We hire out sports gear to clubs, schools and holiday parks, and we want our own table tennis robot: a machine that sits at one end of the table, launches balls at one player, catches the returns in a net and feeds them round again. Plan on 3,000 a year. Hire units get hard use indoors, about 300 hours of play a year, by people who never read instructions. They set it up and fold it without tools. Our staff replace what wears with a screwdriver. People will also steady it by the top middle of the net frame, so a 40 N pull there mustn't bend anything for good.

It has to suit a standard table, 2,740 x 1,525 mm with a 19 mm top, and mustn't stick out past the sides. Folded, it should stay within 400 x 900 x 320 mm, and one person carries it, so 8 kg at most without balls and control box. It holds 100 balls, 40 mm and the newer 40+ (up to 40.6 mm). We need 80 balls a minute, speeds up to 80 km/h, topspin, backspin and sidespin, and wide balls to both far corners without anyone shifting the machine. The control box and its plug-in supply exist already: 24 V, 48 W in all, on a five-pin DIN plug (DIN 41524) with a 13.2 mm shell. The box holds the motor stages and the stop key. You design everything from the socket on.

This is a mid-priced product: cost matters, but a unit that comes back broken costs us more. The maker is a plastics moulder with a small tube shop. They saw, bend, drill and powder coat tube, but they can't weld or swage it. Assembly is by hand at a bench with screwdrivers, so nothing that needs a skilled fitter.

# The design

**Fitting a table-wide catcher into 900 mm**

Two limits pull against each other: the catcher should be nearly as wide as the table, 1,525 mm, yet the folded machine may be only 900 mm long. A one-piece trough fails at once. I use a short trough, 326 mm wide, with a tray hinged at each end. The pivots are 110 mm either side of the middle and each tray reaches 638 mm from its pivot, so the trays span 2 x (110 + 638) = 1,496 mm. With net and straps it comes to 1,510 mm.

To fold, a tray swings up 92° and drops 30 mm in slotted arms, which locks it. Its tip then stands at 185 + 638 - 30 = 793 mm. Open, two flanges under its root butt on the trough's end. A tray of about 0.8 kg with 50 balls pulls with 9.2 N at some 345 mm, or 3.2 N m; the flanges bear about 37 mm below the pivot and take about 86 N. The tray's floor falls 6.4° towards the trough, so balls roll in by themselves. One tray mould serves both sides.

A floor stand would free the table, but the outlet has to be about 240 mm above the playing surface, so the column would need to telescope. I hang the machine instead. A ribbed tongue with a rubber pad lies on the table and two bent legs hook underneath, 19 mm below the pad. With balls it weighs about 7.4 kg, or 72 N, which I place 150 mm behind the table's end: 11 N m. The leg tips bear 138 mm in from that end. Add a 40 N backward pull at the top of the net, 0.49 m above the table, and it is 31 N m, so 111 N on each leg. Over its 152 mm reach that is 17 N m; a 12 x 2 mm tube has a section modulus of 136 mm³, so 124 MPa against 235 for mild steel. The legs can also swing out to 46°, where the tips bear only 97 mm in and the stress rises to about 175 MPa.

**The net frame without a weld**

A U-shaped steel tube runs under the trough and rises behind it. Two moulded plates clamp its rear end, the centre tube and the pivots of two side tubes. The same 40 N, 530 mm above its rear hole in the trough, gives 21 N m and 156 MPa in the U, so it also gets the 2 mm wall. The net tubes have 1.5 mm; the centre one, pulled 425 mm above the plates, sees 17 N m and 147 MPa.

The side tubes rise at 32° and swing upright. In one piece they couldn't fold, so their curved outer ends pull off. A swaged joint is out; a turned spigot is pinned in each straight tube, and the curved tube slips over it. For these I allow 10 N at the outer end: half the net weighs 0.22 kg and the rest is tension. They aren't meant as handles.

Left on, the curved tubes would stand 243 + 470 + 314 = 1,027 mm high, over the 900 allowed. So each goes into the tray below it. From end to end it measures 399 mm, with a bow of 97; with plug and sleeve it takes about 415 x 115 mm of the tray's 587 x 202. A hook-and-loop strap on the tray's front rim holds it by the middle, so that it can't slide into the trough when the tray goes up, and the net is packed on top.

**Lifting the balls**

A hopper above the head would need no lift, but then the player has to fill it. A belt with cups would work, but balls stack, so pushing a column from below is enough. About eight balls stand between pickup and head: 8 x 0.027 = 0.2 N.

The pickup wheel has three fingers that push balls round a 38 mm radius into a channel 42 mm wide. It turns at 57 rpm, so 171 strokes a minute. That looks generous for 80 balls, but some strokes find no ball. I estimate that six in ten bring one up, which gives about 100 a minute.

The drive is a small brushed motor and three pairs of moulded gears, 14:56, 14:56 and 14:84, or 96:1. The motor runs at 57 x 96 = 5,470 rpm, under its 6,500. I rate the wheel at 0.4 N m, or 10 N at the ball, far above the column's weight; the rest is for friction and wedging. In a jam the control box cuts the current at about 0.9 N m. Wire springs on the wheel stir the heap. At the channel's foot a lever switch counts balls, and a spring opposite keeps the column from falling back.

**One wheel, and aiming it**

Two throwing wheels would set spin and speed separately. But the plug has five pins, and they are taken: supply, ground, a data line for switch and servo, and one return each for the feed motor and one wheel motor. A second wheel motor has no pin left. So one 48 mm rubber wheel rolls the ball against a fixed rubber block with a 38 mm gap. At 24,000 rpm the rim runs at 60 m/s and the ball leaves at half that, 30 m/s or 108 km/h, less slip. The price is that every ball carries spin, and more speed means more spin.

The direction of spin comes from turning the whole head round the outlet by hand. A sprung ball clicks into eight notches. I estimate 0.2 N m per notch against 0.06 from the head's weight, and two rubber pads add drag. Without a stop, someone could wind the head round until its cord tears. So a lug on the tube's collar meets the sprung ball's housing at 183° one way and 138° the other, 3° past the last notch, and all eight stay in reach. Tilt is by hand too, 24° down to 30° up, clamped by a brass knob.

Pan is powered. The pan axis is 160 mm behind the table's end, so the far corners lie at atan(762 / 2,900) = 14.7°; I give 18° each way. A hobby servo directly on the axis would turn 1° of error into 51 mm at the far end. I put a 14 mm crank on the servo and let its pin work in a fork 42 mm from the pan axis. Near the middle that divides the error by three, to 17 mm, and triples the torque.

**Making and wiring it**

At 3,000 a year, moulding suits the trough, trays, column and head, since bosses, bearings and guides come with the walls. These are ABS, with glass-filled nylon for the mount and wheel core, acetal and nylon for gears, and polycarbonate for the column's clear snap-on cover. Tubes are bent and drilled in jigs, so no joint needs fitting by eye.

The DIN socket sits on a small board in the column, in a 13.6 mm sleeve that takes the plug's 13.2 mm shell. The board feeds both motors and the servo, and no two leads have the same plug. A coiled cord runs to the head and allows a little over half a turn.

The trough is built up with its mount and trays, the column and head are built as one body, and the body drops onto two bolts with wing nuts. The net frame and net follow.

**Check against the brief**

- Width open: met for the machine, 1,510 mm, if it hangs within 7 mm of the table's middle. The tongue needs a centre mark for that. The net's side wings do reach past the table's sides when they are hooked to the posts of its net. Those posts stand outside the table anyway: may the soft wings do so too?
- Folded: to be tested with the net. The machine folds to about 350 x 800 x 281 mm, and the two curved tubes add nothing to that: each takes 415 x 115 x 15 mm inside a tray of 587 x 202 x 55. The net is screwed to their ends, so it has to go in with them, and whether all of it still tucks in must be tried.
- Mass: met, reckoned at 7.1 kg against 8.
- 100 balls: met. At 56 cm³ each they need 5.6 litres; one tray holds 202 x 587 x 55 mm, or 6.5.
- Ball sizes and 19 mm top: met as drawn. The column leaves 41.2 mm for a ball of 40.6, which its mouldings must keep, and pad and leg tips are 19 mm apart.
- 80 balls a minute: to be tested. The estimate has margin, but empty strokes make the rhythm uneven.
- 80 km/h: to be tested, since slip is unknown.
- Spins: met, by hand between drills.
- Far corners: met. Short wide balls near the net are out of reach at 18°.
- 48 W: not shown. At their limits, 0.4 A for the feed, 1.25 for the wheel, 0.25 for the 5 V rail and 0.08 for the box make 1.98 A of the 2 A. The box's limits on both motors must be checked, and the wheel's lowered if they can stray by over 1%.
- 40 N pull: met backwards, by the sums for the tubes and legs; the mouldings between them are to be tested. Sideways it puts 20 N m on a tongue 84 mm wide and leg tips 119 mm apart, which can rock the machine and load one leg alone: to be tested. With the legs swung in, their tips are only 31 mm apart and it rocks sooner, so they need a stop that keeps them spread. Forwards it is missed: 19 N m about the mount's hinge beats the weight's 9, so the machine tips towards the table. The hinge needs a catch that locks it in use, and the tongue must then bear more than 40 x 490 / 70 - 150 = 130 mm in from the table's end; how it still folds has to be worked out. The model below has neither the catch nor the longer tongue, and can't be released without them.
- No tools to set up or fold: met, all by hand; whether people manage it without instructions has to be tried.
- 300 hours a year: to be tested. Brushes and tyre will wear. The wheel motor can turn 0.85 A x 24 V = 20 W into 12.6 W of work, and the other 8 W heats a cover that two openings vent into the head; how hot the motor gets has to be measured.
- Screwdriver repair: met for the wheel, and for the motors, since I have each spare supplied with its lead and its pinion or shaft already fitted, though the wheel motor's cord also needs two new cable ties; missed for the small leaf that holds back the waiting ball, which is bonded. Its spare is the whole tube with the leaf already in it and the pivot guide already screwed on, since the nuts of that joint need a spanner.
- Bench assembly: missed with screwdrivers alone. The locknuts, the tilt joint's nuts and those on the body's two hex bolts need pockets that hold them, and these bolts need screwdriver heads; the hex-key screw and the pressed pins are to be agreed with the maker.
- Cost: not costed.

Weak spots still open: tacky or dirty balls will jam the feed more often, mostly at the ends of the tilt range. The ramp at that joint must be reshaped if trials confirm it. The head's rubber pads can't be retightened, which leaves the notches until staff undo four screws and renew the pads. The wheel runs under 40 mm behind a 44 mm outlet, within a finger's reach: a guard has to be worked out before release.

design.py (build123d, millimetres) builds the pieces and their assembly, and ends with product, the parts list, where each made piece names the folder of its shop programs. Its other words: bodies: what moves as one, the first standing still; joins: how the copies of a body hold; joints: a tree, each at 0 in the pose drawn; after: joints that move first; holds_by: the pair that keeps a setting, or hand, or load; stops: copies that meet at the end of a range; loops: pins that close a linkage; couples: gears, screws, belts and cables; followers: pushed along until they touch; cables: drawn only; order: each copy with the way it comes from, and how far; show: about six seconds of the product at work; comes_out: pulls right out; along: threaded on before the wire is fixed; slings: cloth or cord fast to two bodies; bends: pressed aside as the other moves; yearly: how many are made in a year; spec: the ratings, loads, sizes and flows of such a product; drives: what moves each axis; tools: tool points with their payload. Part 1 of 3:

FILE: design.py
"""Table tennis robot with a recycling net: folding trough, ball column, panning head with one throwing wheel."""

import functools
import math

from build123d import *


BALL_D = 40
WALL, HEAVY_WALL, TROUGH_WALL = 2.5, 3, 3.5
RIB = 2
DRAFT = 0.6
LEAN = math.tan(math.radians(DRAFT))
TUBE_D, TUBE_WALL, FRAME_WALL = 12, 1.5, 2  # the walls of net tubes, and of legs and support tube
PILOT = {2.2: 1.75, 2.9: 2.3, 3.5: 2.8}
CLEAR = {2.2: 2.5, 2.5: 2.8, 2.9: 3.3, 3: 3.3, 3.5: 3.9, 4: 4.4}
LEAD_IN = 0.7
WIDE_CLEAR, PIN_FLOAT = 3.6, 0.4  # between two mouldings: the hole for a 2.9 screw (ISO 273, coarse), and the float of the second locating pin in its slot

# Trough. Its origin is the product's; an outline is a list of corners (u, v) or (u, v, radius).
TROUGH_X, TROUGH_Y, TROUGH_H, TROUGH_R = 163, 117, 203, 6.5
FOOT_H, FOOT_W, SKIRT_Z = 3, 28, 22.5
BASIN_Y = 102.9
BASIN = [(74, 39, 10), (76, 100, 10), (175, 127), (175, 240)]
EAR_X, EAR_Z = 54, 225
RECESS_X, RECESS_Y, RECESS_Z, SILL_Z = 42.5, -92, 84, 214
STOP_LEDGE_Z, NICHE_HOLE_D, NICHE_HOLE = (169, 172), 9, (20, 134)
BODY_LUG_X = 45
POCKET_X, POCKET_Y, POCKET_Z = 96.3, (105.1, 112.6), 138
DAM_POCKET = [(153, 135), (154.2, 25), (159.6, 25), (160.1, 72), (175, 72), (175, 135)]
DAM_NOTCH = [(74, 46, 4), (84, 72.5)]
DAM_SLOT_X, DAM_SLOT_Y = (140, 145.5), 94
DAM_W, DAM_H, DAM_X, GAUGE_D, GAUGE_AT = 201, 82, 155.6, 40.6, (-22, 57)
FACE_HOLE_D, FACE_HOLE = 15, (78, 126)
SPINE_X, SPINE_Y, SPINE_Z, SPINE_SLOT = 22, 148, 170, 18
SUPPORT_Y, SUPPORT_Z, SUPPORT_R = -103, 25, 24
SUPPORT_TOPS, SUPPORT_SCREW_Z = (166, 221), 140
SUPPORT_HOLE_D, SUPPORT_FLOAT = TUBE_D + 0.4, 1.4  # the front hole is a slot, which takes up the span of the bent tube

# Trays, about their pivot.
PIVOT_X, PIVOT_Z = 110, 185
TRAY_ROOT, TRAY_TIP, TRAY_Y, TRAY_IN = 51.35, 638, 114, 101
TRAY_RIM, TRAY_SKIRT, TRAY_FLOOR = (18, 38), (-22, 5), (-60, 6)
ARM_Y, ARM_T, ARM_H, JOGGLE = 110.9, 3, 13, 34
BUSH_D, BUSH_L, PIVOT_SPACER_D, PIVOT_SPACER_L = 8, 6.4, 6, 7
TRAY_SLOTS, SLOT_INSET, SLOT_W, STRAP_W = range(112, 600, 95), 6.4, 4.8, 16
TRAY_FOLD, TRAY_DROP = 92, 30
STOP_FLANGE, STOP_FLANGE_T = [(60, -19), (106, -19), (105.6, -52, 8), (92, -58, 20), (60, -62.5)], 3.2

# Table mount, about its hinge pin.
HINGE = (0, -97, 219)
HINGE_D, HINGE_L, KNURL_L, KNUCKLE_X = 5, 108, 10, 22
MOUNT_X, MOUNT_Z, MOUNT_Y = 42, (-51, 5), (-21.5, -4)
MOUNT_SPLIT = sum(MOUNT_Y) / 2
MOUNT_SCREWS = [(x, z) for x in (-32, 32) for z in (-44, -3)]
TONGUE = [(41.8, -20), (41.4, -44, 14), (14, -88, 16)]
TONGUE_Z, TONGUE_T, PAD_T = -13.5, 4, 1.5
TONGUE_RIBS = [(-24, -56), (-12, -72), (0, -81), (12, -72), (24, -56)]
LEG_X, LEG_TOP, LEG_DROP, LEG_REACH, LEG_RISE, LEG_R = 20, -8, 123, 152, 91, 30
LEG_SPREAD, LEG_SWING = 15, (-16.7, 30.7)
SPRING_PIN_D, LEG_PIN_L, LEG_PIN_DROP, LEG_PIN_TURN = 3, 24, 16, 22
TIP_D, TIP_H, TIP_T, SPACER_T = 17, 22, 3, 1.5  # pad to tips: a table top of 19 mm

# Net frame, about the middle of its two support plates.
NET_HUB = (0, 136, 243)
NET_PLATE = [(0, -76, 180), (74, -58, 8), (76, 18, 8), (0, 34, 180)]
NET_PLATE_T, NET_SEAT = 13, 8.2
NET_PIVOT_X, NET_ANGLE = 42, 32
NET_SCREWS = [(-NET_PIVOT_X, 0), (NET_PIVOT_X, 0), (0, -5), (-55, -42), (55, -42)]
FRAME_SCREW = (0, -33)  # through the support tube
TUBE_TAIL, STRAIGHT_L, SPIGOT_L, SPIGOT_COLLAR = 10, 470, 60, 2
SPIGOT_D, SPIGOT_SLOT = 8.8, 3.2
SPIGOT_KEY = 26  # from its collar to the cross pins: one holds it in the straight tube, one keeps the curved tube from turning
SIDE_BENDS = [(78, 80, 230), (56, 0, 0)]  # feed, angle, radius
CENTRE_BENDS = [(70, -5, 100), (213, 86, 160), (78, 0, 0)]
CENTRE_FOOT, TUBE_PIVOT_D = -20, PIVOT_SPACER_D + 0.3
TUBE_SPACER_L = 13  # each side tube swings on a steel spacer that is clamped between the plates
PLUG_HEAD, PLUG_L = 3, 12

# Column, about the pickup's axis on the line of the ball queue.
COLUMN = (0, 73, 105)
PANEL_Y, COLUMN_X, COLUMN_H = 25, 40, 301
PANEL_FOOT = [(30, -64, 20), (62, -52, 8), (62, -12, 6), (86, 8, 10), (86, 40, 10), (46, 62, 2)]
PANEL_EAR_X, PANEL_EAR_Z, EAR_PAD = 121, (68, 97), 2
CHANNEL_X, CHANNEL_FLOOR, CHANNEL_Z, RAMP_Z = 21, 21, 65, (77, 135)
CROSS_RIBS = (135, 190, 245, 298)
RIM_Y, COVER_Y, COVER_T = 17, 19, 2
COVER_ROWS = [(24, 85.5, -43, 34), (42, 85.5, -43, 34), (56, 70, -42, 32), (68, 50, -40, 26), (84, 39.5, -37, 22), (100, 37.8, -33, 22), (135, 37.8, -27, 22), (200, 37.8, -24.5, 22), (300.7, 37.8, -24, 22)]  # z, half width, front, corner
TRACK_Y, QUEUE_Y = -35.4, -20.2  # the cover's rib holds the balls in the plane of the fingers, and then in line
LIP_X, LIP_Z = (18, 51), 12  # the cover's lip, which sheds balls that ride ahead of their track
COVER_RIBS, SNAP_Z, LEDGE_Z = (142, 184, 226, 268), (122, 262), (104, 222, 276)
CHECK_SPRING, CHECK_L, CHECK_STUD, CHECK_WIRE = (19.4, 124), 34, 6, 1  # it presses each ball onto the switch's lever, and then carries it above the lever
NECK_X = {-1: 18.7, 1: 25.7}  # where the channel's walls enter the gear case
WALL_FEET = {-1: [(NECK_X[-1], 24)], 1: [(32, -54), (32, 10, 20), (NECK_X[1], 32, 20)]}
RUNNER_X, RUNNER_Z = 30, (-56, 94)  # ribs on the back that lie against the trough's rear wall
SWITCH_AT, SWITCH_HOLES = (-27.8, 4, 108), (-4.75, 4.75)
BOARD_AT, BOARD_W, BOARD_L, BOARD_T = (-29.5, 15, 172), 11.8, 70, 1.6
BOARD_HOLES, SOCKET_ON_BOARD = (2.6, 19.9), (0, 11.25)
JST = {"ZH": (1.5, 3, 3.5, 4.5), "PH": (2, 3.9, 4.5, 6), "XH": (2.5, 4.9, 5.75, 7)}  # pitch, width beyond the pins, depth and height of a header
PLUGS = {"feed": ("PH", 2, -31.5), "switch": ("ZH", 2, -26), "wheel": ("XH", 2, 25.9), "servo": ("PH", 3, 32.2)}
SOCKET_D, SOCKET_SLEEVE, SOCKET_Y = 11.6, (13.6, 17), (26, 35)  # DIN 41524, five pins; the panel's sleeve takes 9 of the 13.2 plug shell, above the net plates
CORD_HOLE, CORD_D, GROMMET_D = (-30, 221.5), 2.8, 10  # the hole passes the cord's plug
GUIDE_SCREWS = [(-30, 285), (30, 285)]

# Feed, 96 to 1, greased with silicone
MODULE, SHIFT, BACKLASH = 0.6, 0.25, 0.12
SMALL_TEETH, LARGE_TEETH, MAIN_TEETH = 14, 56, 84
TRAIN_ANGLES = (175, 145, 90)
LARGE_W, SMALL_W, MAIN_W = 4, 5, 4.5
GEAR_Y = {"main": 20, "second": 15.5, "first": 10.8, "pinion": 10.2}
POST_D, MAIN_POST_D, HUB_D, HUB_FLATS, PINION_BORE = 4, 7, 12, 10, 2.24
PLATE_Y = 6
GEAR_PLATE = [(-30, -63, 20), (30, -63, 20), (61, -51, 8), (64, 2, 30), (58, 34, 30), (34, 64.7, 2), (-36, 64.7, 4), (-44, 54, 4), (-67, 50, 8), (-70, 0, 8), (-61, -12, 4), (-61, -51, 8)]
PLATE_SCREWS, COLLECTOR_SCREWS = [(-31, 56), (23.2, 58)], [(-53, -44), (53, -44)]
BALL_ORBIT, TURN_R, GUIDE_WALL, GUIDE_Y = 38, 85, 2.3, -20  # the balls' track round the pickup, and its curve into the column
HAND_OVER = (193.5, 205.5, 219)  # the wall that takes the balls off the fingers: full height between the first two angles, and parted for the fingers beyond
PICKUP_R, PICKUP_Y = 16.5, (-13, 4.5)
FINGER_ROOT, FINGER_W, FINGER_T, FINGER_SCREW_R, FINGER_ANGLES = 5.2, 7, 3, 12.5, (90, 210, 330)
FINGER_HOOK = [(35, -4, 16), (43.5, 7, 2), (39, 11, 2), (30, 1, 11)]  # its nose pushes a ball along its track and not into the wall
STUD_R, STUD_D, STUD_GRIP, SPRING_WIRE = 12, 5, 0.3, 0.8
STIRRERS = {"long": (150, 78), "medium": (270, 60), "short": (30, 44)}
TAIL_L, TAIL_LINK, STIRRER_PITCH = 30, 7, 1.2  # the medium spring's coils go on at a right angle, as a tail that breaks up arches of balls
SLEEVE_D, SLEEVE_BORE, SLEEVE_L = 8.2, 6.2, 36
SCOOP = [(6, 58, -59), (-20, 58, -59), (-46, 58.5, -58), (-80, 61, -51), (-115, 65.5, -41), (-150, 70, -30)]  # y, half width, floor
SCOOP_RIM = -10
RIDGE_Y, RIDGE_AT, RIDGE_R = -31.5, (-9, -4), 58.5  # a ridge rises beside the track, and seats or sheds each ball before it reaches the cover
DRAINS = [(x, y) for y, row in ((-62, (-20, 0, 20)), (-82, (-30, -10, 10, 30)), (-102, (-40, -20, 0, 20, 40)), (-122, (-50, -30, -10, 10, 30, 50))) for x in row]
MOTOR_D, MOTOR_L, MOTOR_BOSS, MOTOR_HOLES, SPINDLE_D, SPINDLE_L = 27.7, 32.6, 10, 8, 2.3, 10  # 360-size can motor

# Upper guide and pan, in the column's frame.
OUTLET_Z, PAN_Y, PAN_RANGE, PAN_PIN_D = 342, -31, 18, 6
GUIDE_ROWS = [(301, 40, -26, 30.6), (311, 40.2, -37, 33), (372, 40.9, -38, 45)]  # z, half width, front, rear
GUIDE_TOP, SHELF_Z, FLANGE_X = 372, 315, 46
HOOD_SCREWS = [(x, y) for x in (-42.6, 42.6) for y in (-22, 36)]
HOOD_ROWS, HOOD_BEVEL = [(372, 34, -27, 43), (426, 27, -25, 40)], [(-30, 412.5), (-7, 429)]
SERVO_Y, SERVO_Z, SERVO_TAB = -3, 385, 8  # standard 40 x 20 servo
SERVO_HOLES = [(x, y) for x in (-5, 5) for y in (-14, 34)]
CRANK_R, CRANK_PIN_D = 14, 4
BEND_R, BEND_Y, SERVO_LEAD_HOLE, SERVO_LEAD_D = 62, 23, (-30.5, 12), 10  # radius and rear of the bend's roof, and the hole that passes the servo's plug
HOOD_DOWELS, DOWEL_D = [(-42.8, 20), (42.3, -8)], 3  # the first stands in a round hole, the second in a slot

# Head, about the crossing of the tilt and spin axes
PAN_TO_TILT = 25
TILT_RANGE, TILT_MARKS = (-24, 30), 13
CHEEK_X, RING_Z, LUG_X = (26.3, 28.8), (21.7, 24.2), (24, 26.3)
CHEEK = [(30, -25), (30, 25), (2, 25), (-9, 4, 6), (-8.4, -25, 2)]
CLAMP_R, CLAMP_ANGLE, TILT_SPACER_D = 15, 12, 5
KNOB_D, KNOB_L, KNOB_BOSS, KNOB_EDGE, POINTER_T = 12, 9, (9, 2.5), 0.5, 0.8
BORE_R, BARREL_R, BARREL_END = 21.7, 24, -44
DETENT_R, DETENT_Y, DETENTS = 27.8, -22.6, 8
DETENT_BOSS, SPIN_RANGE = 7.6, (-183, 138)  # the detent's boss stops against a lug on the tube's collar, 3 degrees past the last notch each way
HEAD_Y = (-95, -18)
HEAD_SIDE = [(-95, -37), (-27, -37), (-18, -30), (-18, 45), (-45, 73), (-95, 73)]
HEAD_FRONT, HEAD_FLARE = [(-5, -55), (21, -55), (34, 0), (20.5, 90), (-5, 90)], 5
BULGE_SIDE = [(-98, -10), (-38, -10), (-38, 55), (-47, 65), (-77, 65), (-98, 44)]
BULGE_FRONT, BULGE_PLAN = [(10, -8), (26, -8), (50, 28), (49.6, 75), (10, 75)], [(10, -93), (55, -79), (55, -30), (10, -30)]
OUTLET_R, RING_R = 22, 31
DUST_SLOT = (2.6, 20)  # half width and length of the slot under the block
SHELL_SCREWS = [(-85.6, 63.6), (-30, 44), (-85.6, -27.6), (-33.5, -30)]
SHELL_PILOTS = SHELL_SCREWS[1:3]  # two of the left shell's bosses reach into those of the right: the first into a round socket, the second into a slot
SHELL_PILOT_D, SHELL_PILOT_L, SHELL_SEAT = 5.9, 1.5, 4.5
COVER_SCREWS = [(-77, 27.5), (-47, 27.5)]
WHEEL_AT, WHEEL_D, WHEEL_W, TYRE_T = (-62, 43), 48, 12, 4
RIM_W, RIM_T, WEB_T, TYRE_BORE = 8, 2.2, 2.4, 29  # the tyre is vulcanised round the core's rim and through the holes under it
KEY_R, KEY_D, KEYS = 16.3, 2.6, 16
MOTOR_X, SHAFT_D, SHAFT_FLAT, COLLAR_D, COLLAR_L = 12, 6, 2.4, 9, 3
WHEEL_SPINDLE_D, SHAFT_BORE, SHAFT_FLAT_L, SHAFT_THREAD_L = 3.17, 3.15, 8, 5.5
BLOCK_X, BLOCK_L, BLOCK_Z, PINCH, BLOCK_RAMP = 13, 32, (-27, -17), 38, (10, 3)
TAB_X, TAB_L, TAB_T, BUSHING_D, BUSHING_BORE = 20, 23.4, 4.6, 7.6, 4
BRAKE_X, BRAKE_Y, BRAKE = 23.58, -33.5, (12, 8, 3)  # each pad is squeezed by 0.3, a tenth of its thickness
LEAF_W, LEAF_T, LEAF_FOOT, LEAF_ARM, LEAF_ANGLE, LEAF_BEND_R = 5, 0.2, 12, 25.5, 11, 0.8
LEAF_Y, LEAF_HOOK, LEAF_GAP = -5, 5, 2.25
RAIL_Y, TONGUE_X, TONGUE_Y, PRONG_X, PRONG_Y = 11, 4, -2, 9.5, -1  # the guide's floor and the tube's mesh like a comb

SERVO_LEAD = [(-29.5, -4, 212), (-30, 6, 235), (-30, 12, 265), (-31, 12, 304), (-31, 16, 350), (-24, 30, 378), (-8, 35, 386)]
SWITCH_LEAD = [(-31, -3, 141), (-33.5, -4.5, 135), (-33.5, -5, 114)]
COIL, COIL_R, COIL_PITCH = [(46, 114, 345), (48, 64, 340), (47, 21, 361), (43, -2, 384), (41, -12, 402)], 3, 5
CORD_LOOP = [(-40, 113, 325), (-54, 116, 351), (-40, 116, 377), (-12, 118, 374), (18, 122, 356), (38, 122, 348)]
CORD_END = [(40, -29, -24), (41, -29, 8), (37, -31, 28), (35.8, -40, 34), (41, -45, 34), (45.8, -52, 34), (45.8, WHEEL_AT[0], WHEEL_AT[1] - 10)]

# Net, as it hangs: lines through which its edges run, on the right side unless named.
FINE_MESH, COARSE_MESH, TWINE, TAPE_W, TAPE_T = 21, 39.5, 1.1, 23, 1.2
NET_SHOULDER = [(0, 120, 615), (300, 110, 590), (606, 101, 586)]
NET_BROW = [(0, -66, 691), (220, -84, 679), (460, -102, 667), (707, -119, 651)]
NET_FOOT = [(0, 119, 243), (80, 118, 239), (225, 112, 224), (480, 112, 228), (728, 112, 236)]
NET_END = [NET_FOOT[-1], (745, 70, 236), (746, -40, 236), (735, -120, 236)]
NET_SPINE = [NET_FOOT[0], (0, 122, 400), (0, 124, 540), NET_SHOULDER[0]]
NET_RIDGE = [NET_SHOULDER[0], (0, 83, 653), (0, 19, 678), NET_BROW[0]]
NET_SEAM = [NET_FOOT[-1], (664, 112, 415), NET_SHOULDER[-1]]
NET_EAVE = [NET_SHOULDER[-1], (676, 20, 632), (699, -54, 645.5), NET_BROW[-1]]
NET_POST = [NET_END[-1], (716, -120, 440), NET_BROW[-1]]
# The wings are alike, and lie crossed under the legs. Top, hem and tail are 1215, 1070 and 165 long; their loops of 107 stretch to 135 to reach the posts of the table's net.
WING_TOP = {-1: [NET_BROW[-1], (684, -135, 550), (647, -160, 425), (601, -185, 307), (547, -212, 215), (439, -242, 119), (370, -255, 70), (304, -250, 44), (216, -215, 46), (134, -175, 51), (65, -140, 62), (20, -127, 67), (-45, -125, 68), (-100, -126, 69)],
            1: [NET_BROW[-1], (668, -135, 515), (612, -160, 382), (543, -185, 259), (451, -222, 178), (338, -280, 131), (225, -320, 98), (160, -280, 68), (160, -200, 54), (140, -160, 58), (105, -145, 64), (54, -142, 67), (5, -142, 67), (-30, -145, 67)]}
WING_HEM = {-1: [(741, -206, 180), (683, -240, 122), (617, -275, 60), (515, -295, 33), (404, -298, 27), (280, -276, 17), (172, -221, 14), (82, -156, 32), (30, -131, 50), (-40, -127, 58), (-100, -130, 65)],
            1: [(705, -176, 83), (583, -246, 37), (437, -299, 29), (266, -336, 38), (188, -283, 25), (162, -185, 15), (116, -158, 42), (50, -149, 55), (-30, -149, 63)]}
WING_STAY = {-1: [(661, -125, 220), (701, -165, 199), WING_HEM[-1][0]], 1: [(634, -127, 200), (670, -150, 143), WING_HEM[1][0]]}
WING_TAIL = {-1: [WING_HEM[-1][-1], (-106, -146, 84), (-112, -172, 62), (-118, -212, 24), (-128, -254, 5)], 1: [WING_HEM[1][-1], (-42, -172, 54), (-54, -206, 24), (-63, -244, 8), (-72, -284, 3)]}
WING_CORD = {-1: [WING_TAIL[-1][-1], (-140, -272, 2), (-142, -310, 2), (-128, -352, 2), (-116, -340, 2), (-122, -296, 2)], 1: [WING_TAIL[1][-1], (-58, -304, 2), (-26, -312, 2), (-2, -340, 2), (-35, -344, 2), (-67, -323, 2)]}
FRONT_NET_Y, HANGER_ANGLE = 24, 59
FRONT_TOP = [(0, 663), (225, 636), (455, 620), (671, 622)]
FRONT_HEM = [(0, 211), (240, 218), (460, 227), (690, 238)]
HEAD_WINDOW = (59, 392, 552)
CHAFE_STRIP = [(0, 536), (45, 528), (86, 504)]

# The queue rests on the check spring; each stroke of a finger lifts it by more than a ball, so that one ball reaches the wheel, and lets it settle back.
QUEUE = [(0, CHECK_SPRING[1] + 13.3 + BALL_D * k) for k in range(5)]
ROW, UPPER_ROW = (-60.15, -20.05, 20.05, 60.15), (-76.1, -36)
TROUGH_HEAP = [(100, ROW[:3]), (140.1, ROW), (120, UPPER_ROW), (80, UPPER_ROW), (100, ROW[:1])]
HEAPS = {-1: [*TROUGH_HEAP, (140.1, ROW[:1]), (70, ROW[:1]), *((195 + 40.1 * k, ROW if k < 3 else ROW[:2]) for k in range(6)), *((215 + 40.1 * k, UPPER_ROW) for k in range(5)), (235, ROW[:1])],
         1: [*TROUGH_HEAP, (140.1, ROW[:2]), (195, ROW), (235.1, ROW[:3]), (215, UPPER_ROW)]}  # rows of balls: x and their places across


# Sketch and feature helpers. Along "x" an outline lies in (y, z), along "y" in (x, z), along "z" in (x, y).
def spot(axis, u, v, w):
    return Vector(*{"x": (w, u, v), "y": (u, w, v), "z": (u, v, w)}[axis])


def rect(u0, u1, v0, v1, r=0):
    return [(u0, v0, r), (u1, v0, r), (u1, v1, r), (u0, v1, r)]


def both(half):
    """A symmetric outline from its right half."""
    return [*half, *((-u, *rest) for u, *rest in reversed(half) if u)]


def flip(corners, side):
    return [(side * u, *rest) for u, *rest in corners]


def polar(r, angle, centre=(0, 0)):
    return centre[0] + r * math.cos(math.radians(angle)), centre[1] + r * math.sin(math.radians(angle))


def outline(corners, axis, at, grow=0):
    """The closed wire through the corners, offset outward by grow."""
    points = [Vector(c[0], c[1]) for c in corners]
    hand = math.copysign(1, sum(a.cross(b).Z for a, b in zip(points, points[1:] + points[:1])))
    arcs = []
    for k, corner in enumerate(corners):
        come, go = (points[k] - points[k - 1]).normalized(), (points[(k + 1) % len(points)] - points[k]).normalized()
        mitre = Vector(come.Y + go.Y, -come.X - go.X) * (hand / (1 + come.dot(go)))
        tip, radius = points[k] + mitre * grow, corner[2] if len(corner) > 2 else 0
        if radius:
            radius = max(radius + grow * math.copysign(1, hand * come.cross(go).Z), 0.3)
            half = math.acos(come.dot(go)) / 2
            run = radius * math.tan(half)
            arcs.append([tip - come * run, tip + (go - come).normalized() * radius * (1 / math.cos(half) - 1), tip + go * run])
        else:
            arcs.append([tip])
    arcs = [[spot(axis, p.X, p.Y, at) for p in arc] for arc in arcs]
    edges = []
    for arc, following in zip(arcs, arcs[1:] + arcs[:1]):
        edges += [Edge.make_three_point_arc(*arc)] if len(arc) == 3 else []
        edges.append(Edge.make_line(arc[-1], following[0]))
    return Wire(edges)


def blend(first, second, axis, a, b, grow=0):
    return Solid.make_loft([outline(first, axis, a, grow), outline(second, axis, b, grow)], ruled=True)


def prism(corners, axis, a, b, draft=0, grow=0):
    """The outline extruded from a to b; it narrows toward b by the draft."""
    if not draft:
        return Solid.extrude(Face(outline(corners, axis, a, grow)), spot(axis, 0, 0, b - a))
    return Solid.make_loft([outline(corners, axis, a, grow), outline(corners, axis, b, grow - abs(b - a) * math.tan(math.radians(draft)))], ruled=True)


def slab(x0, x1, y0, y1, z0, z1):
    return prism(rect(x0, x1, y0, y1), "z", z0, z1)


def peg(d, axis, centre, a, b, draft=0):
    """A round feature of diameter d at a; it narrows toward b by the draft."""
    plane, length = Plane(spot(axis, *centre, a), z_dir=spot(axis, 0, 0, b - a)), abs(b - a)
    return Solid.make_cone(d / 2, d / 2 - length * math.tan(math.radians(draft)), length, plane) if draft else Solid.make_cylinder(d / 2, length, plane)


def oblong(d, play, axis, centre, toward, a, b):
    """A slot of width d, drawn out by play each way along the line from its centre to toward."""
    angle = math.degrees(math.atan2(toward[1] - centre[1], toward[0] - centre[0]))
    near, far = ([spot(axis, *polar(d / 2, turn + t, polar(play, turn, centre)), a) for t in (-90, 0, 90)] for turn in (angle, angle + 180))
    rim = Wire([Edge.make_three_point_arc(*near), Edge.make_line(near[2], far[0]), Edge.make_three_point_arc(*far), Edge.make_line(far[2], near[0])])
    return Solid.extrude(Face(rim), spot(axis, 0, 0, b - a))


def dowel(d, axis, centre, a, b, lead=LEAD_IN):
    """A pin from a to b, where it has a lead-in."""
    shoulder = b - math.copysign(lead, b - a)
    return plus(peg(d, axis, centre, a, shoulder), peg(d, axis, centre, shoulder, b, 40))


def mouth(d, axis, centre, face, inward, lead=LEAD_IN):
    """The lead-in of a hole of d, which runs from face toward inward (1 or -1)."""
    return peg(d + 2 * lead, axis, centre, face, face + inward * (lead + 0.2), 45)


def pilot(screw, axis, centre, mouth, end):
    """The cored hole in which a tapping screw cuts its thread."""
    return peg(PILOT[screw] + 0.1, axis, centre, mouth, end, DRAFT)


def turned(corners, axis="z"):
    """An outline of (radius, place along the axis), revolved."""
    face = Face(outline(corners, "y", 0))
    return {"z": Rot(0, 0, 0), "y": Rot(-90, 0, 0), "x": Rot(0, 90, 0)}[axis] * Solid.revolve(face, 360, Axis.Z)


def sector(centre, r0, r1, a0, a1, axis, a, b):
    """Part of a ring from a to b, with draft on both of its walls."""
    def wire(at, shrink):
        inner, outer = ([spot(axis, *polar(r, t, centre), at) for t in (a0, (a0 + a1) / 2, a1)] for r in (r0 + shrink, r1 - shrink))
        return Wire([Edge.make_three_point_arc(*inner), Edge.make_line(inner[2], outer[2]), Edge.make_three_point_arc(*outer[::-1]), Edge.make_line(outer[0], inner[0])])
    return Solid.make_loft([wire(a, 0), wire(b, abs(b - a) * LEAN)], ruled=True)


def join(*features):
    add(list(features))


def cut(*features):
    add(list(features), mode=Mode.SUBTRACT)


def whole(shape):
    """The result of a boolean operation as one shape."""
    solids = [s for item in (shape if isinstance(shape, list) else [shape]) for s in item.solids()]
    return solids[0] if len(solids) == 1 else Compound(solids)


def common(first, *others):
    for other in others:
        first = whole(first & other)
    return first


def less(first, *others):
    return whole(first.cut(*others))


def plus(first, *others):
    return whole(first.fuse(*others))


def facing(point, way, across=None):
    """The place of a part whose own z points along way."""
    return Plane(Vector(point), x_dir=across, z_dir=Vector(way)).location


def bent_path(bends):
    """The centre line of a tube that starts along +x and bends toward -y, and the place of its far end."""
    here, heading, edges = Vector(0, 0), 0, []
    for feed, angle, radius in bends:
        start, here = here, here + Vector(*polar(feed, heading))
        edges.append(Edge.make_line(start, here))
        if angle:
            side = math.copysign(90, angle)
            centre = polar(radius, heading - side, (here.X, here.Y))
            arc = [Vector(*polar(radius, heading + side - angle * t, centre)) for t in (0, 0.5, 1)]
            edges.append(Edge.make_three_point_arc(*arc))
            here, heading = arc[2], heading - angle
    return Wire(edges), facing(here, (*polar(1, heading), 0), (0, 0, 1))


def bent_tube(bends, wall=TUBE_WALL):
    with BuildPart() as tube:
        with BuildSketch(Plane.YZ):
            Circle(TUBE_D / 2)
            Circle(TUBE_D / 2 - wall, mode=Mode.SUBTRACT)
        sweep(path=bent_path(bends)[0])
    return tube.part


def sleeve(d, bore, length):
    with BuildPart() as ring:
        with BuildSketch():
            Circle(d / 2)
            Circle(bore / 2, mode=Mode.SUBTRACT)
        extrude(amount=length)
    return ring.part


def knurl(d, a, b):
    """A straight knurl about z that bites into a hole of d."""
    return prism([polar(d / 2 + 0.045 * (-1) ** k, 10 * k) for k in range(36)], "z", a, b)


def teeth(count, shift, a, b):
    """An involute spur gear about y, from a to b; its first tooth points along +x."""
    pitch = MODULE * count / 2
    base, tip, root = pitch * math.cos(math.radians(20)), pitch + MODULE * (1 + shift), pitch - MODULE * (1.25 - shift)
    involute = lambda r: math.tan(t := math.acos(min(base / r, 1))) - t
    thick = MODULE * (math.pi / 2 + 2 * shift * math.tan(math.radians(20))) - BACKLASH
    half = lambda r: math.degrees(thick / (2 * pitch) + involute(pitch) - involute(r))
    radii, edges = (root, (root + tip) / 2, tip), []
    flank = lambda k, side: [spot("y", *polar(r, 360 * k / count + side * half(r)), a) for r in radii]
    for k in range(count):
        rise, fall = flank(k, -1), flank(k, 1)[::-1]
        edges += [Edge.make_three_point_arc(*rise), Edge.make_line(rise[2], fall[0]), Edge.make_three_point_arc(*fall), Edge.make_line(fall[2], flank(k + 1, -1)[0])]
    return Solid.extrude(Face(Wire(edges)), Vector(0, b - a, 0))


def between(ends, x):
    """A height of the tray at x, from its heights at root and tip."""
    return ends[0] + (ends[1] - ends[0]) * (x - TRAY_ROOT) / (TRAY_TIP - TRAY_ROOT)


SIDES = (-1, 1)
FACE_Y = TROUGH_Y - PIVOT_Z * LEAN
INNER_Y = BASIN_Y - (TROUGH_H - PIVOT_Z) * LEAN
BOSS_Y = SUPPORT_Y + TUBE_D / 2
SUPPORT_BENDS = [(SUPPORT_TOPS[0] - SUPPORT_Z - SUPPORT_R, 90, SUPPORT_R), (NET_HUB[1] - SUPPORT_Y - 2 * SUPPORT_R, 90, SUPPORT_R), (SUPPORT_TOPS[1] - SUPPORT_Z - SUPPORT_R, 0, 0)]
SUPPORT_HOLES = [(SUPPORT_TOPS[0] - SUPPORT_SCREW_Z, 0), (SUPPORT_TOPS[0] - NET_HUB[2] - FRAME_SCREW[1], SUPPORT_Y - NET_HUB[1])]
KEY_HOLES = (STRAIGHT_L - SPIGOT_COLLAR / 2 - SPIGOT_KEY, SPIGOT_KEY - SPIGOT_COLLAR / 2)
CENTRE_HOLE = NET_SCREWS[2][1] - CENTRE_FOOT
LEG_BENDS = [(LEG_DROP - LEG_R, 90, LEG_R), (LEG_REACH - 2 * LEG_R, 90, LEG_R), (LEG_RISE - LEG_R, 0, 0)]
SECOND_POST = polar(MODULE * (SMALL_TEETH + MAIN_TEETH) / 2, TRAIN_ANGLES[0])
FIRST_POST = polar(MODULE * (SMALL_TEETH + LARGE_TEETH) / 2, TRAIN_ANGLES[1], SECOND_POST)
FEED_MOTOR = polar(MODULE * (SMALL_TEETH + LARGE_TEETH) / 2, TRAIN_ANGLES[2], FIRST_POST)
CLAMP_AT = polar(CLAMP_R, CLAMP_ANGLE - 90)
SHAFT_SHOULDER = WHEEL_W / 2 + MOTOR_X - SPINDLE_L
PANEL_BACK = PANEL_Y + WALL
STUD_Y = PICKUP_Y[0] - FINGER_T
TURN_ANGLE = math.degrees(math.acos((TURN_R - 0.3) / (BALL_ORBIT + TURN_R)))
TURN = polar(BALL_ORBIT + TURN_R, TURN_ANGLE)
BOLT_Z = PIVOT_Z - COLUMN[2]
SOCKET_AT = (BOARD_AT[0] + SOCKET_ON_BOARD[0], BOARD_AT[2] + SOCKET_ON_BOARD[1])


# Trough, trays and table mount
def trough_outside(grow=0):
    body = prism(rect(-TROUGH_X, TROUGH_X, -TROUGH_Y, TROUGH_Y, TROUGH_R), "z", 0, 230, DRAFT, grow)
    ears = prism(both([(170, 100), (170, TROUGH_H), (EAR_X + 2, TROUGH_H, 12), (EAR_X + 1.5, EAR_Z, 4)]), "y", -130, -80, grow=grow)
    spine = prism(rect(-SPINE_X, SPINE_X, 100, SPINE_Y, 6), "z", 0, SPINE_Z + grow, DRAFT, grow)
    return plus(common(body, plus(slab(-170, 170, -125, 125, -5, TROUGH_H + grow), ears)), spine)


def basin_plan(grow=0):
    half = BASIN_Y + (240 - TROUGH_H) * LEAN
    return prism(rect(-180, 180, -half, half), "z", 240, 10, DRAFT, grow)


def basin(grow=0):
    pier = prism(rect(-EAR_X, EAR_X, -130, RECESS_Y + WALL, 4), "z", 241, 10, -DRAFT, -grow)
    return less(common(prism(both(BASIN), "y", -110, 110, grow=grow), basin_plan(grow)), pier)


def recess():
    """The niche of the table mount; its back leans with the wall behind it."""
    back = lambda z: RECESS_Y + (EAR_Z - z) * LEAN
    profile = prism([(-130, RECESS_Z - 1), (back(RECESS_Z), RECESS_Z), (back(SILL_Z), SILL_Z), (-84, SILL_Z + 0.1), (-84, 235), (-130, 235)], "x", -50, 50)
    return common(profile, prism(rect(-RECESS_X, RECESS_X, 70, 240), "y", -83, -131, -DRAFT))


def trough_pins(side):
    """The holes in the front (-1) or the rear (1) wall."""
    pins = [peg(CLEAR[4], "y", (s * PIVOT_X, PIVOT_Z), side * 160, side * 100) for s in SIDES]
    pins += [peg(FACE_HOLE_D, "y", (s * FACE_HOLE[0], FACE_HOLE[1]), side * 160, side * 111) for s in SIDES]
    niche = [peg(CLEAR[4], "y", (0, SUPPORT_SCREW_Z), -100, -85), *(peg(NICHE_HOLE_D, "y", (s * NICHE_HOLE[0], NICHE_HOLE[1]), -100, -85) for s in SIDES)]
    return pins + (niche if side < 0 else [])


def trough_arches():
    """The arches between the feet, and the slot in which the support tube rises behind."""
    across = lambda half: both([(half - FOOT_W, -1), (half - FOOT_W - 7, SKIRT_Z, 9)])
    slot = prism(rect(-SPINE_SLOT / 2, SPINE_SLOT / 2, NET_HUB[1] + 4, SPINE_Y + 3), "z", 0, SPINE_Z - 8, DRAFT)
    return [prism(across(TROUGH_X), "y", -200, 200), prism(across(TROUGH_Y), "x", -220, 220), slot]


def support_holes():
    return [oblong(SUPPORT_HOLE_D, SUPPORT_FLOAT, "z", (0, SUPPORT_Y), NET_HUB[:2], 70, RECESS_Z + 0.2), peg(SUPPORT_HOLE_D, "z", NET_HUB[:2], 160, SPINE_Z + 0.2)]


def body_lug(x):
    """The body's foot drops in between this and the rear wall."""
    face = COLUMN[1] + PLATE_Y - 2.1
    rows = [(37, 1.5, 56, face), (54, 1.2, 66, face - 0.22), (57, 1.1, 68, face - 2.5)]
    return Solid.make_loft([outline(rect(x - half, x + half, front, rear), "z", z) for z, half, front, rear in rows], ruled=True)


def make_trough():
    pocket_walls = [prism(flip(rect(POCKET_X - WALL, 180, t * 95, t * 125), s), "z", 210, POCKET_Z - WALL, DRAFT) for s in SIDES for t in SIDES]
    end_walls = [common(prism(flip([(DAM_POCKET[0][0] - WALL, 135), (DAM_POCKET[1][0] - WALL, SKIRT_Z - 0.3), (175, SKIRT_Z - 0.3), (175, 135)], s), "y", -110, 110), basin_plan(TROUGH_WALL)) for s in SIDES]
    recess_walls = prism(rect(-RECESS_X - 3.8, RECESS_X + 3.8, -130, -80), "z", 230, RECESS_Z - 3, DRAFT)
    underside = less(trough_outside(-TROUGH_WALL), basin(TROUGH_WALL), recess_walls, *pocket_walls, *end_walls)
    with BuildPart() as trough:
        add(trough_outside())
        cut(underside)
        cut(basin())
        cut(*(common(prism(flip(DAM_POCKET, s), "y", -110, 110), basin_plan()) for s in SIDES))
        cut(*(prism(both(DAM_NOTCH), "x", s * 158, s * 170) for s in SIDES))
        cut(*(prism(flip(rect(POCKET_X, 180, t * POCKET_Y[0], t * POCKET_Y[1]), s), "z", TROUGH_H + 0.5, POCKET_Z, DRAFT) for s in SIDES for t in SIDES))
        cut(recess(), slab(-170, 170, -125, 150, -1, FOOT_H))
        cut(*trough_arches())
        # Slots for the dams, the ledge that stops the mount, the seat of the support tube and the lugs before the body's foot
        join(*(prism(flip(rect(x - 1.3, x + 1.3, t * DAM_SLOT_Y, t * 103.5), s), "z", 116.5, 190, DRAFT) for x in DAM_SLOT_X for s in SIDES for t in SIDES))
        join(prism(rect(-RECESS_X - 1.5, RECESS_X + 1.5, *STOP_LEDGE_Z), "y", RECESS_Y + 1.5, HINGE[1] + MOUNT_Y[1], DRAFT))
        join(*(body_lug(s * BODY_LUG_X) for s in SIDES))
        join(peg(9, "y", (0, SUPPORT_SCREW_Z), RECESS_Y + 2, BOSS_Y, DRAFT))
        cut(*trough_pins(-1), *trough_pins(1), *support_holes(), peg(HINGE_D, "x", HINGE[1:], -60, 60))
    return trough.part


def make_foot():
    """About the trough's corner; its groove grips the two walls."""
    reach, grip = FOOT_W + 2, 3
    with BuildPart() as foot:
        add(prism(rect(-reach - 1, 2, -reach - 1, 2, 8), "z", 0, FOOT_H + grip, 2))
        cut(less(prism(rect(-60, 0, -60, 0, TROUGH_R), "z", FOOT_H, 8), prism(rect(-70, -TROUGH_WALL, -70, -TROUGH_WALL, TROUGH_R - TROUGH_WALL), "z", 0, 9)))
        cut(prism(rect(-reach + 2, -grip - TROUGH_WALL, -reach + 2, -grip - TROUGH_WALL, 2), "z", FOOT_H, 8, -2))
    return foot.part


def make_dam():
    with BuildPart() as dam:
        with BuildSketch():
            with Locations((0, DAM_H / 2)):
                RectangleRounded(DAM_W, DAM_H, 4)
            with Locations(GAUGE_AT):
                Circle(GAUGE_D / 2, mode=Mode.SUBTRACT)
        extrude(amount=WALL)
    return dam.part


def make_support_tube():
    with BuildPart() as tube:
        add(bent_tube(SUPPORT_BENDS, FRAME_WALL))
        cut(*(peg(CLEAR[4], "y", (x, 0), y - 10, y + 10) for x, y in SUPPORT_HOLES))
    return tube.part


def under_tray(ends, shift=0):
    """All that lies under a line that rises from the tray's root to its tip."""
    return prism([(-80, -120), (720, -120), (720, between(ends, 720) + shift), (-80, between(ends, -80) + shift)], "y", -170, 170)


def tray_plan(half, grow=0):
    return prism([(-90, -half), (TRAY_TIP, -half, 14), (TRAY_TIP, half, 14), (-90, half)], "z", TRAY_SKIRT[0] - 8, 60, DRAFT, grow)


def tray_belly(grow=0):
    section = lambda x, r: both([(TRAY_IN - (TRAY_RIM[0] - between(TRAY_FLOOR, x)) * 0.04, between(TRAY_FLOOR, x), r), (TRAY_IN + 2, TRAY_RIM[0] + 50)])
    belly = blend(section(-90, 46), section(TRAY_TIP, 12), "x", -90, TRAY_TIP, grow)
    return common(belly, prism([(-100, -120), (TRAY_TIP - 36, -120), (TRAY_TIP - 6, 80), (-100, 80)], "y", -120, 120, grow=grow))


def tray_joggle(grow=0):
    return prism([(TRAY_ROOT - 10, TRAY_SKIRT[0] - 10), (TRAY_ROOT + JOGGLE + 10, TRAY_RIM[0] + 14), (TRAY_ROOT - 10, TRAY_RIM[0] + 14)], "y", -120, 120, grow=grow)


def tray_root():
    """What the root gives up to swing over the trough's corner."""
    return prism([(-100, -90), (TRAY_ROOT - 0.8, -90), (TRAY_ROOT + 0.05, -19), (TRAY_ROOT + 3.1, -7), (TRAY_ROOT + 4, 70), (-100, 70)], "y", -150, 150)

def stop_flange(side):
    """The web at a corner of the belly that butts flat on the trough's end, 20 to 55 under the pivot."""
    face = lambda z: TROUGH_X - PIVOT_X - (PIVOT_Z + z) * LEAN + 0.02
    web = prism([(face(-70), -70), (face(-70) + STOP_FLANGE_T - 1, -70), (face(-10) + STOP_FLANGE_T + 0.3, -10), (face(-10), -10)], "y", -120, 120)
    return common(web, prism(flip(STOP_FLANGE, side), "x", TRAY_ROOT - 5, TRAY_ROOT + 10))


def tray_slot(side):
    r = BUSH_D / 2 + 0.15
    return prism(rect(-r, TRAY_DROP + r, -r, r, r - 0.05), "y", side * 106, side * 150)


def strap_places(side):
    """The lower edge of the skirt under each slot of one rim and at the tip; x points outward."""
    along = [Pos(x, side * TRAY_Y, between(TRAY_SKIRT, x)) * Rot(0, 0, 90 * side) for x in TRAY_SLOTS]
    return [*along, Pos(TRAY_TIP, side * FRONT_NET_Y, TRAY_SKIRT[1])]


def make_tray():
    """The right tray; turned half round, it is the left."""
    skirt = less(common(tray_plan(TRAY_Y), under_tray(TRAY_RIM)), under_tray(TRAY_SKIRT), common(tray_plan(TRAY_Y, -HEAVY_WALL), under_tray(TRAY_RIM, -HEAVY_WALL)))
    arm_walls = less(tray_plan(ARM_Y + 1), tray_plan(ARM_Y - ARM_T))
    arm_shape = prism([(-ARM_H, -ARM_H), (TRAY_ROOT + 4, -ARM_H), (TRAY_ROOT + 4, ARM_H), (-ARM_H, ARM_H, ARM_H - 1)], "y", -120, 120)
    patch = less(common(tray_joggle(WALL), under_tray(TRAY_RIM, -1)), under_tray(TRAY_SKIRT), slab(-100, TRAY_ROOT, -130, 130, -90, 90))
    with BuildPart() as tray:
        join(skirt, common(tray_belly(HEAVY_WALL), under_tray(TRAY_RIM, -1)))
        cut(tray_root())
        join(stop_flange(-1), stop_flange(1))
        cut(tray_belly())
        join(common(arm_walls, plus(arm_shape, patch)))
        cut(less(plus(tray_joggle(), slab(-30, TRAY_ROOT, -120, 120, -30, 30)), tray_plan(ARM_Y)))
        cut(tray_slot(-1), tray_slot(1))
        cut(*(place * prism(rect(-SLOT_INSET - SLOT_W / 2, SLOT_W / 2 - SLOT_INSET, -STRAP_W / 2 - 1, STRAP_W / 2 + 1, 0.8), "z", 25, 45) for s in SIDES for place in strap_places(s)))
    return tray.part


def make_pivot_bush():
    return sleeve(BUSH_D, PIVOT_SPACER_D + 0.2, BUSH_L)


def make_clip_washer():
    with BuildPart() as washer:
        with BuildSketch():
            RectangleRounded(16, 18, 2)
            Circle(CLEAR[4] / 2, mode=Mode.SUBTRACT)
        extrude(amount=2)
    return washer.part


def mount_half(face, hole):
    """A shallow box from the legs' plane to one face, with cradles for the legs and four screw bosses."""
    inside = face + math.copysign(WALL, MOUNT_SPLIT - face)
    plan = rect(-MOUNT_X, MOUNT_X, *MOUNT_Z, 2)
    with BuildPart() as half:
        add(prism(plan, "y", MOUNT_SPLIT, face, 1))
        cut(prism(plan, "y", MOUNT_SPLIT, inside, 1, -RIB))
        pin_z = LEG_TOP - LEG_PIN_DROP
        join(*(prism(rect(-MOUNT_X + 1, MOUNT_X - 1, z - 1, z + 1), "y", inside, MOUNT_SPLIT, DRAFT) for z in (pin_z - 2.7, pin_z + 2.7, LEG_TOP - 3)))
        join(*(peg(7.6, "y", at, inside, MOUNT_SPLIT, 1) for at in MOUNT_SCREWS))
        # Lands on which a leg's pin lies flat at the ends of its swing
        swing = math.radians(LEG_SWING[1] - LEG_SWING[0]) / 2
        land = [(u, MOUNT_SPLIT + math.copysign((SPRING_PIN_D / 2 + 0.06) / math.cos(swing) + abs(u) * math.tan(swing), face - MOUNT_SPLIT)) for u in (-13, 0, 13)]
        join(*(prism([(s * LEG_X + u, y) for u, y in land], "z", pin_z - 2.2, pin_z + 2.2) for s in SIDES))
        cut(*(peg(TUBE_D + 0.3, "z", (s * LEG_X, MOUNT_SPLIT), -60, LEG_TOP + 1) for s in SIDES))
        cut(*(peg(hole, "y", at, MOUNT_Y[0] - 1, MOUNT_Y[1] + 1) for at in MOUNT_SCREWS))
    return half.part


def make_mount_back():
    half = mount_half(MOUNT_Y[1], PILOT[3.5])
    knuckle = prism([(-5, -4.85), (4.7, -4.7, 4.5), (4.7, 4.7, 4.5), (-5, 4.85)], "x", -30, 30)
    with BuildPart() as plate:
        join(half, common(knuckle, prism(rect(-KNUCKLE_X, KNUCKLE_X, -9, 9), "y", -6, 6, 1)))
        cut(peg(HINGE_D + 0.25, "x", (0, 0), -30, 30))
    return plate.part


def make_mount_front():
    half = mount_half(MOUNT_Y[0], CLEAR[3.5])
    top = TONGUE_Z + TONGUE_T
    with BuildPart() as plate:
        join(half, common(prism(both(TONGUE), "z", -20, 0), prism(rect(-50, 50, TONGUE_Z, top), "y", TONGUE[0][1], -95, DRAFT)))
        join(*(blend(rect(x - 1.3, x + 1.3, top - 1.5, MOUNT_Z[1] - 2), rect(x - 0.6, x + 0.6, top - 1.5, top - 0.3), "y", TONGUE[0][1], end) for x, end in TONGUE_RIBS))
    return plate.part


def make_plate_pad():
    with BuildPart() as pad:
        extrude(Face(outline(both(TONGUE), "z", 0, -4)), PAD_T, dir=(0, 0, 1))
    return pad.part


def make_right_leg():
    with BuildPart() as leg:
        add(bent_tube(LEG_BENDS, FRAME_WALL))
        cut(peg(SPRING_PIN_D, "z", (LEG_PIN_DROP, 0), -10, 10).rotate(Axis.X, LEG_PIN_TURN))
    return leg.part


def make_left_leg():
    return mirror(make_right_leg(), Plane.XY)


def make_leg_tip():
    """From its mouth to the face that bears under the table."""
    bore = TUBE_D / 2 - 0.1
    with BuildPart() as tip:
        add(turned([(bore, 0), (TIP_D / 2 - 0.6, 0), (TIP_D / 2 + 0.6, TIP_H, 1.5), (0, TIP_H), (0, TIP_H - TIP_T), (bore, TIP_H - TIP_T)]))
    return tip.part


def make_tip_spacer():
    with BuildPart() as spacer:
        with BuildSketch():
            Circle(TUBE_D / 2 - 0.2)
        extrude(amount=SPACER_T)
    return spacer.part


# Net frame
def net_fan(side):
    """The room in which a side tube swings; its two walls are the stops."""
    stop = polar(TUBE_D / 2, NET_ANGLE - 90, (NET_PIVOT_X, 0))
    fan = [stop, polar(80, NET_ANGLE, stop), (110, 70), (NET_PIVOT_X - TUBE_D / 2, 70), (NET_PIVOT_X - TUBE_D / 2, 0)]
    return prism(flip(fan, side), "y", TUBE_D / 2 + 0.1, -1, -1)


def make_net_plate():
    """The rear plate; turned half round, it is the front one."""
    inside, gap = NET_PLATE_T - WALL, TUBE_D / 2 + 0.1
    with BuildPart() as plate:
        add(prism(both(NET_PLATE), "y", 0, NET_PLATE_T, 1))
        fillet(plate.faces().sort_by(Axis.Y)[-1].edges(), 2)
        cut(prism(both(NET_PLATE), "y", 0, inside, 1, -WALL))
        join(*(prism(rect(-28, 28, z - 1, z + 1), "y", inside, 0, DRAFT) for z in (-50, 12)))
        join(*(peg(15.5, "y", at, inside, TUBE_D / 2 if abs(at[0]) < 1 else gap, 1) for at in (*NET_SCREWS, FRAME_SCREW)))
        join(*(peg(8.6, "y", at, gap, 0, 1) for at in NET_SCREWS[3:]))
        cut(net_fan(-1), net_fan(1), *(peg(PIVOT_SPACER_D + 1, "y", at, 0, TUBE_SPACER_L / 2) for at in NET_SCREWS[:2]))
        cut(peg(TUBE_D + 0.16, "z", (0, 0), -80, 40))
        cut(*(peg(11.6, "y", at, NET_SEAT, NET_PLATE_T + 1, -1) for at in NET_SCREWS))
        cut(prism([polar(4.2, 60 * k, FRAME_SCREW) for k in range(6)], "y", NET_SEAT, NET_PLATE_T + 1, -1))
        cut(*(peg(CLEAR[4], "y", at, -1, NET_PLATE_T) for at in (*NET_SCREWS, FRAME_SCREW)))
    return plate.part


def make_straight_tube():
    with BuildPart() as tube:
        with BuildSketch(Plane.YZ.offset(-TUBE_TAIL)):
            Circle(TUBE_D / 2)
            Circle(TUBE_D / 2 - TUBE_WALL, mode=Mode.SUBTRACT)
        extrude(amount=TUBE_TAIL + STRAIGHT_L - SPIGOT_COLLAR)
        cut(peg(TUBE_PIVOT_D, "y", (0, 0), -10, 10), peg(SPRING_PIN_D, "y", (KEY_HOLES[0], 0), -10, 10))
    return tube.part


def make_spigot():
    """Pinned in the straight tube toward -z; the slot at +z takes the curved tube's pin."""
    shank, end, slot = SPIGOT_D / 2, SPIGOT_L / 2, SPIGOT_SLOT / 2
    half = [(0, end), (shank - 0.5, end), (shank, end - 1), (shank, SPIGOT_COLLAR / 2), (TUBE_D / 2, SPIGOT_COLLAR / 2)]
    with BuildPart() as spigot:
        add(turned([*half, *((r, -z) for r, z in reversed(half))]))
        cut(slab(-slot, slot, -TUBE_D, TUBE_D, SPIGOT_KEY - slot - 0.4, end + 1), peg(SPRING_PIN_D, "y", (0, -SPIGOT_KEY), -TUBE_D, TUBE_D))
    return spigot.part


def make_curved_tube():
    with BuildPart() as tube:
        add(bent_tube(SIDE_BENDS))
        cut(peg(SPRING_PIN_D, "y", (KEY_HOLES[1], 0), -10, 10))
    return tube.part


def make_centre_tube():
    with BuildPart() as tube:
        add(bent_tube(CENTRE_BENDS))
        cut(peg(CLEAR[4], "y", (CENTRE_HOLE, 0), -10, 10))
    return tube.part


def make_tube_plug():
    shank, core = TUBE_D / 2 - TUBE_WALL + 0.04, PILOT[3.5] / 2
    with BuildPart() as plug:
        add(turned([(core, -PLUG_L), (shank - 0.6, -PLUG_L), (shank, 1.5 - PLUG_L), (shank, 0), (TUBE_D / 2, 0), (TUBE_D / 2, PLUG_HEAD, 1), (core, PLUG_HEAD)]))
    return plug.part


# Column
def snap_windows():
    return [prism(flip(rect(COLUMN_X - 5.6, COLUMN_X - RIB, z - 5.5, z + 5.5), s), "y", PANEL_Y - 1, PANEL_BACK + 1) for s in SIDES for z in SNAP_Z]


def hand_over(first, last, root, edge):
    return sector(TURN, TURN_R + CHANNEL_X, TURN_R + CHANNEL_X + GUIDE_WALL, first, last, "y", root, edge)


def gear_seat(level):
    return GEAR_Y[level] + LARGE_W + SMALL_W + 0.1


def channel_wall(side):
    """One wall of the ball channel: it curves to meet the track, and runs on down inside the gear case to stiffen the neck."""
    face = [*WALL_FEET[side], (NECK_X[side], CHANNEL_Z), (CHANNEL_X, (CHANNEL_Z + TURN[1]) / 2, 0.9 * (TURN_R - side * CHANNEL_X)), (CHANNEL_X, COLUMN_H)]
    return flip([*face, *((x + GUIDE_WALL, *rest) for x, *rest in reversed(face))], side)


def make_back_panel():
    slot = CLEAR[4] / 2 + 0.1
    low, high = PANEL_EAR_Z
    ear = [(46, low, 2), (PIVOT_X - slot, low, 2), (PIVOT_X - slot, BOLT_Z + 2, slot - 0.1), (PIVOT_X + slot, BOLT_Z + 2, slot - 0.1), (PIVOT_X + slot, low, 2), (PANEL_EAR_X, low, 3), (PANEL_EAR_X, high, 6), (COLUMN_X, high, 10)]
    root = PANEL_Y + 0.5
    wall_side = prism([(30, -70), (PLATE_Y + WALL, -70), (PLATE_Y + WALL, CHANNEL_Z), (-15, CHANNEL_Z + 0.3), (-15, 85), (-4, 125), (-4, 270), (-14, 290), (-14, COLUMN_H + 1), (30, COLUMN_H + 1)], "x", -40, 40)
    ramp = prism([(30, CHANNEL_Z - 1), (PLATE_Y, CHANNEL_Z - 1), (PLATE_Y, RAMP_Z[0]), (CHANNEL_FLOOR, RAMP_Z[1]), (CHANNEL_FLOOR, COLUMN_H + 1), (30, COLUMN_H + 1)], "x", -30, 30)
    wall = Pos(COLUMN).inverse() * basin_plan(-0.02)
    board_x, board_y, board_z = BOARD_AT
    switch_posts = [(SWITCH_AT[0] - 2.5, SWITCH_AT[2] + z) for z in SWITCH_HOLES]
    board_posts = [(board_x, board_z + z) for z in BOARD_HOLES]
    with BuildPart() as panel:
        add(prism(both([*PANEL_FOOT, *ear, (COLUMN_X, COLUMN_H)]), "y", PANEL_BACK, PANEL_Y))
        join(*(prism(flip([(CHANNEL_X + 1, low), *ear[1:-1], (CHANNEL_X + 1, high)], s), "y", root, PANEL_Y - EAR_PAD, 2, -0.2) for s in SIDES))
        # Ball channel with its ribbed floor, and the rims that hold the clear cover
        join(*(common(prism(channel_wall(s), "y", root, -16, DRAFT), wall_side) for s in SIDES))
        join(common(prism(rect(-0.9, 0.9, CHANNEL_Z, COLUMN_H), "y", root, 0, DRAFT), ramp))
        join(*(prism(rect(-22, 22, z - 0.8, z + 0.8), "y", root, y, DRAFT) for z, y in [(80, 9), (96, 13), *((z, CHANNEL_FLOOR + 0.3) for z in CROSS_RIBS)]))
        join(*(prism(flip(rect(COLUMN_X - RIB, COLUMN_X, high + 10, COLUMN_H), s), "y", PANEL_Y, RIM_Y, DRAFT) for s in SIDES))
        join(*(prism(flip(rect(COLUMN_X - 5, COLUMN_X - 1, z + 5, z + 6.6), s), "y", root, COVER_Y, DRAFT) for s in SIDES for z in LEDGE_Z))
        # Windows for the switch's lever and for the check spring, which each ball bends aside
        cut(prism(rect(-25, -19, SWITCH_AT[2] - 11, SWITCH_AT[2] + 14), "y", SWITCH_AT[1] + 1, -20, -1))
        cut(prism(rect(CHANNEL_X - 0.5, 25, CHECK_SPRING[1] - 7, CHECK_SPRING[1] + 7), "y", CHANNEL_FLOOR + 0.5, -20, -1))
        # Gear posts, screw bosses and the check spring's stud
        join(peg(MAIN_POST_D, "y", (0, 0), root, PICKUP_Y[0] - 0.3, DRAFT), peg(11, "y", (0, 0), root, GEAR_Y["main"] + MAIN_W + 0.1))
        for at, level in ((FIRST_POST, "first"), (SECOND_POST, "second")):
            join(peg(POST_D, "y", at, gear_seat(level), PLATE_Y + 0.5, DRAFT), peg(6.4, "y", at, root, gear_seat(level), 1))
        bosses = [(at, PLATE_Y + WALL, 2.9) for at in (*PLATE_SCREWS, *COLLECTOR_SCREWS)] + [(at, SWITCH_AT[1], 2.2) for at in switch_posts] + [(at, board_y, 2.2) for at in board_posts]
        join(*(peg(2.25 * d, "y", at, root, top, DRAFT) for at, top, d in bosses), *(peg(6.5, "y", at, root, 16, DRAFT) for at in GUIDE_SCREWS))
        join(*(prism(rect(-33, -22, board_z + z - 0.8, board_z + z + 0.8), "y", root, board_y, DRAFT) for z in (-28.6, 29)))
        join(*(prism(flip(rect(RUNNER_X - 1.2, RUNNER_X + 1.2, *RUNNER_Z), s), "y", root, 32) & wall for s in SIDES))
        join(peg(SOCKET_SLEEVE[1], "y", SOCKET_AT, PANEL_BACK - 0.5, SOCKET_Y[1], DRAFT))
        join(peg(7.6, "y", CHECK_SPRING, root, CHANNEL_FLOOR, DRAFT), peg(STUD_D + STUD_GRIP, "y", CHECK_SPRING, CHANNEL_FLOOR, CHANNEL_FLOOR - CHECK_STUD, DRAFT))
        cut(*(pilot(d, "y", at, top, min(top + 5 * d, PANEL_Y)) for at, top, d in bosses), *(pilot(2.9, "y", at, PANEL_BACK, 15) for at in GUIDE_SCREWS))
        cut(pilot(2.9, "y", (0, 0), PICKUP_Y[0] - 0.3, -1), peg(3.4, "y", (0, 0), 28, 1, DRAFT), peg(2.6, "y", CHECK_SPRING, 28, CHANNEL_FLOOR - 1, DRAFT), peg(2.6, "y", FIRST_POST, 28, 22))
        cut(peg(SOCKET_SLEEVE[0], "y", SOCKET_AT, *SOCKET_Y, -DRAFT), peg(SOCKET_D + 0.3, "y", SOCKET_AT, PANEL_Y - 1, PANEL_BACK), peg(GROMMET_D, "y", CORD_HOLE, 20, 30), *snap_windows())
    return panel.part


def cover_row(z):
    """Half width, front and corner radius of the clear cover at z, evened out over its neighbours."""
    def straight(z):
        z = min(max(z, COVER_ROWS[0][0]), COVER_ROWS[-1][0])
        a, b = next(pair for pair in zip(COVER_ROWS, COVER_ROWS[1:]) if z <= pair[1][0])
        return [u + (v - u) * (z - a[0]) / (b[0] - a[0]) for u, v in zip(a[1:], b[1:])]
    return [sum(values) / 13 for values in zip(*(straight(z + k) for k in range(-6, 7)))]
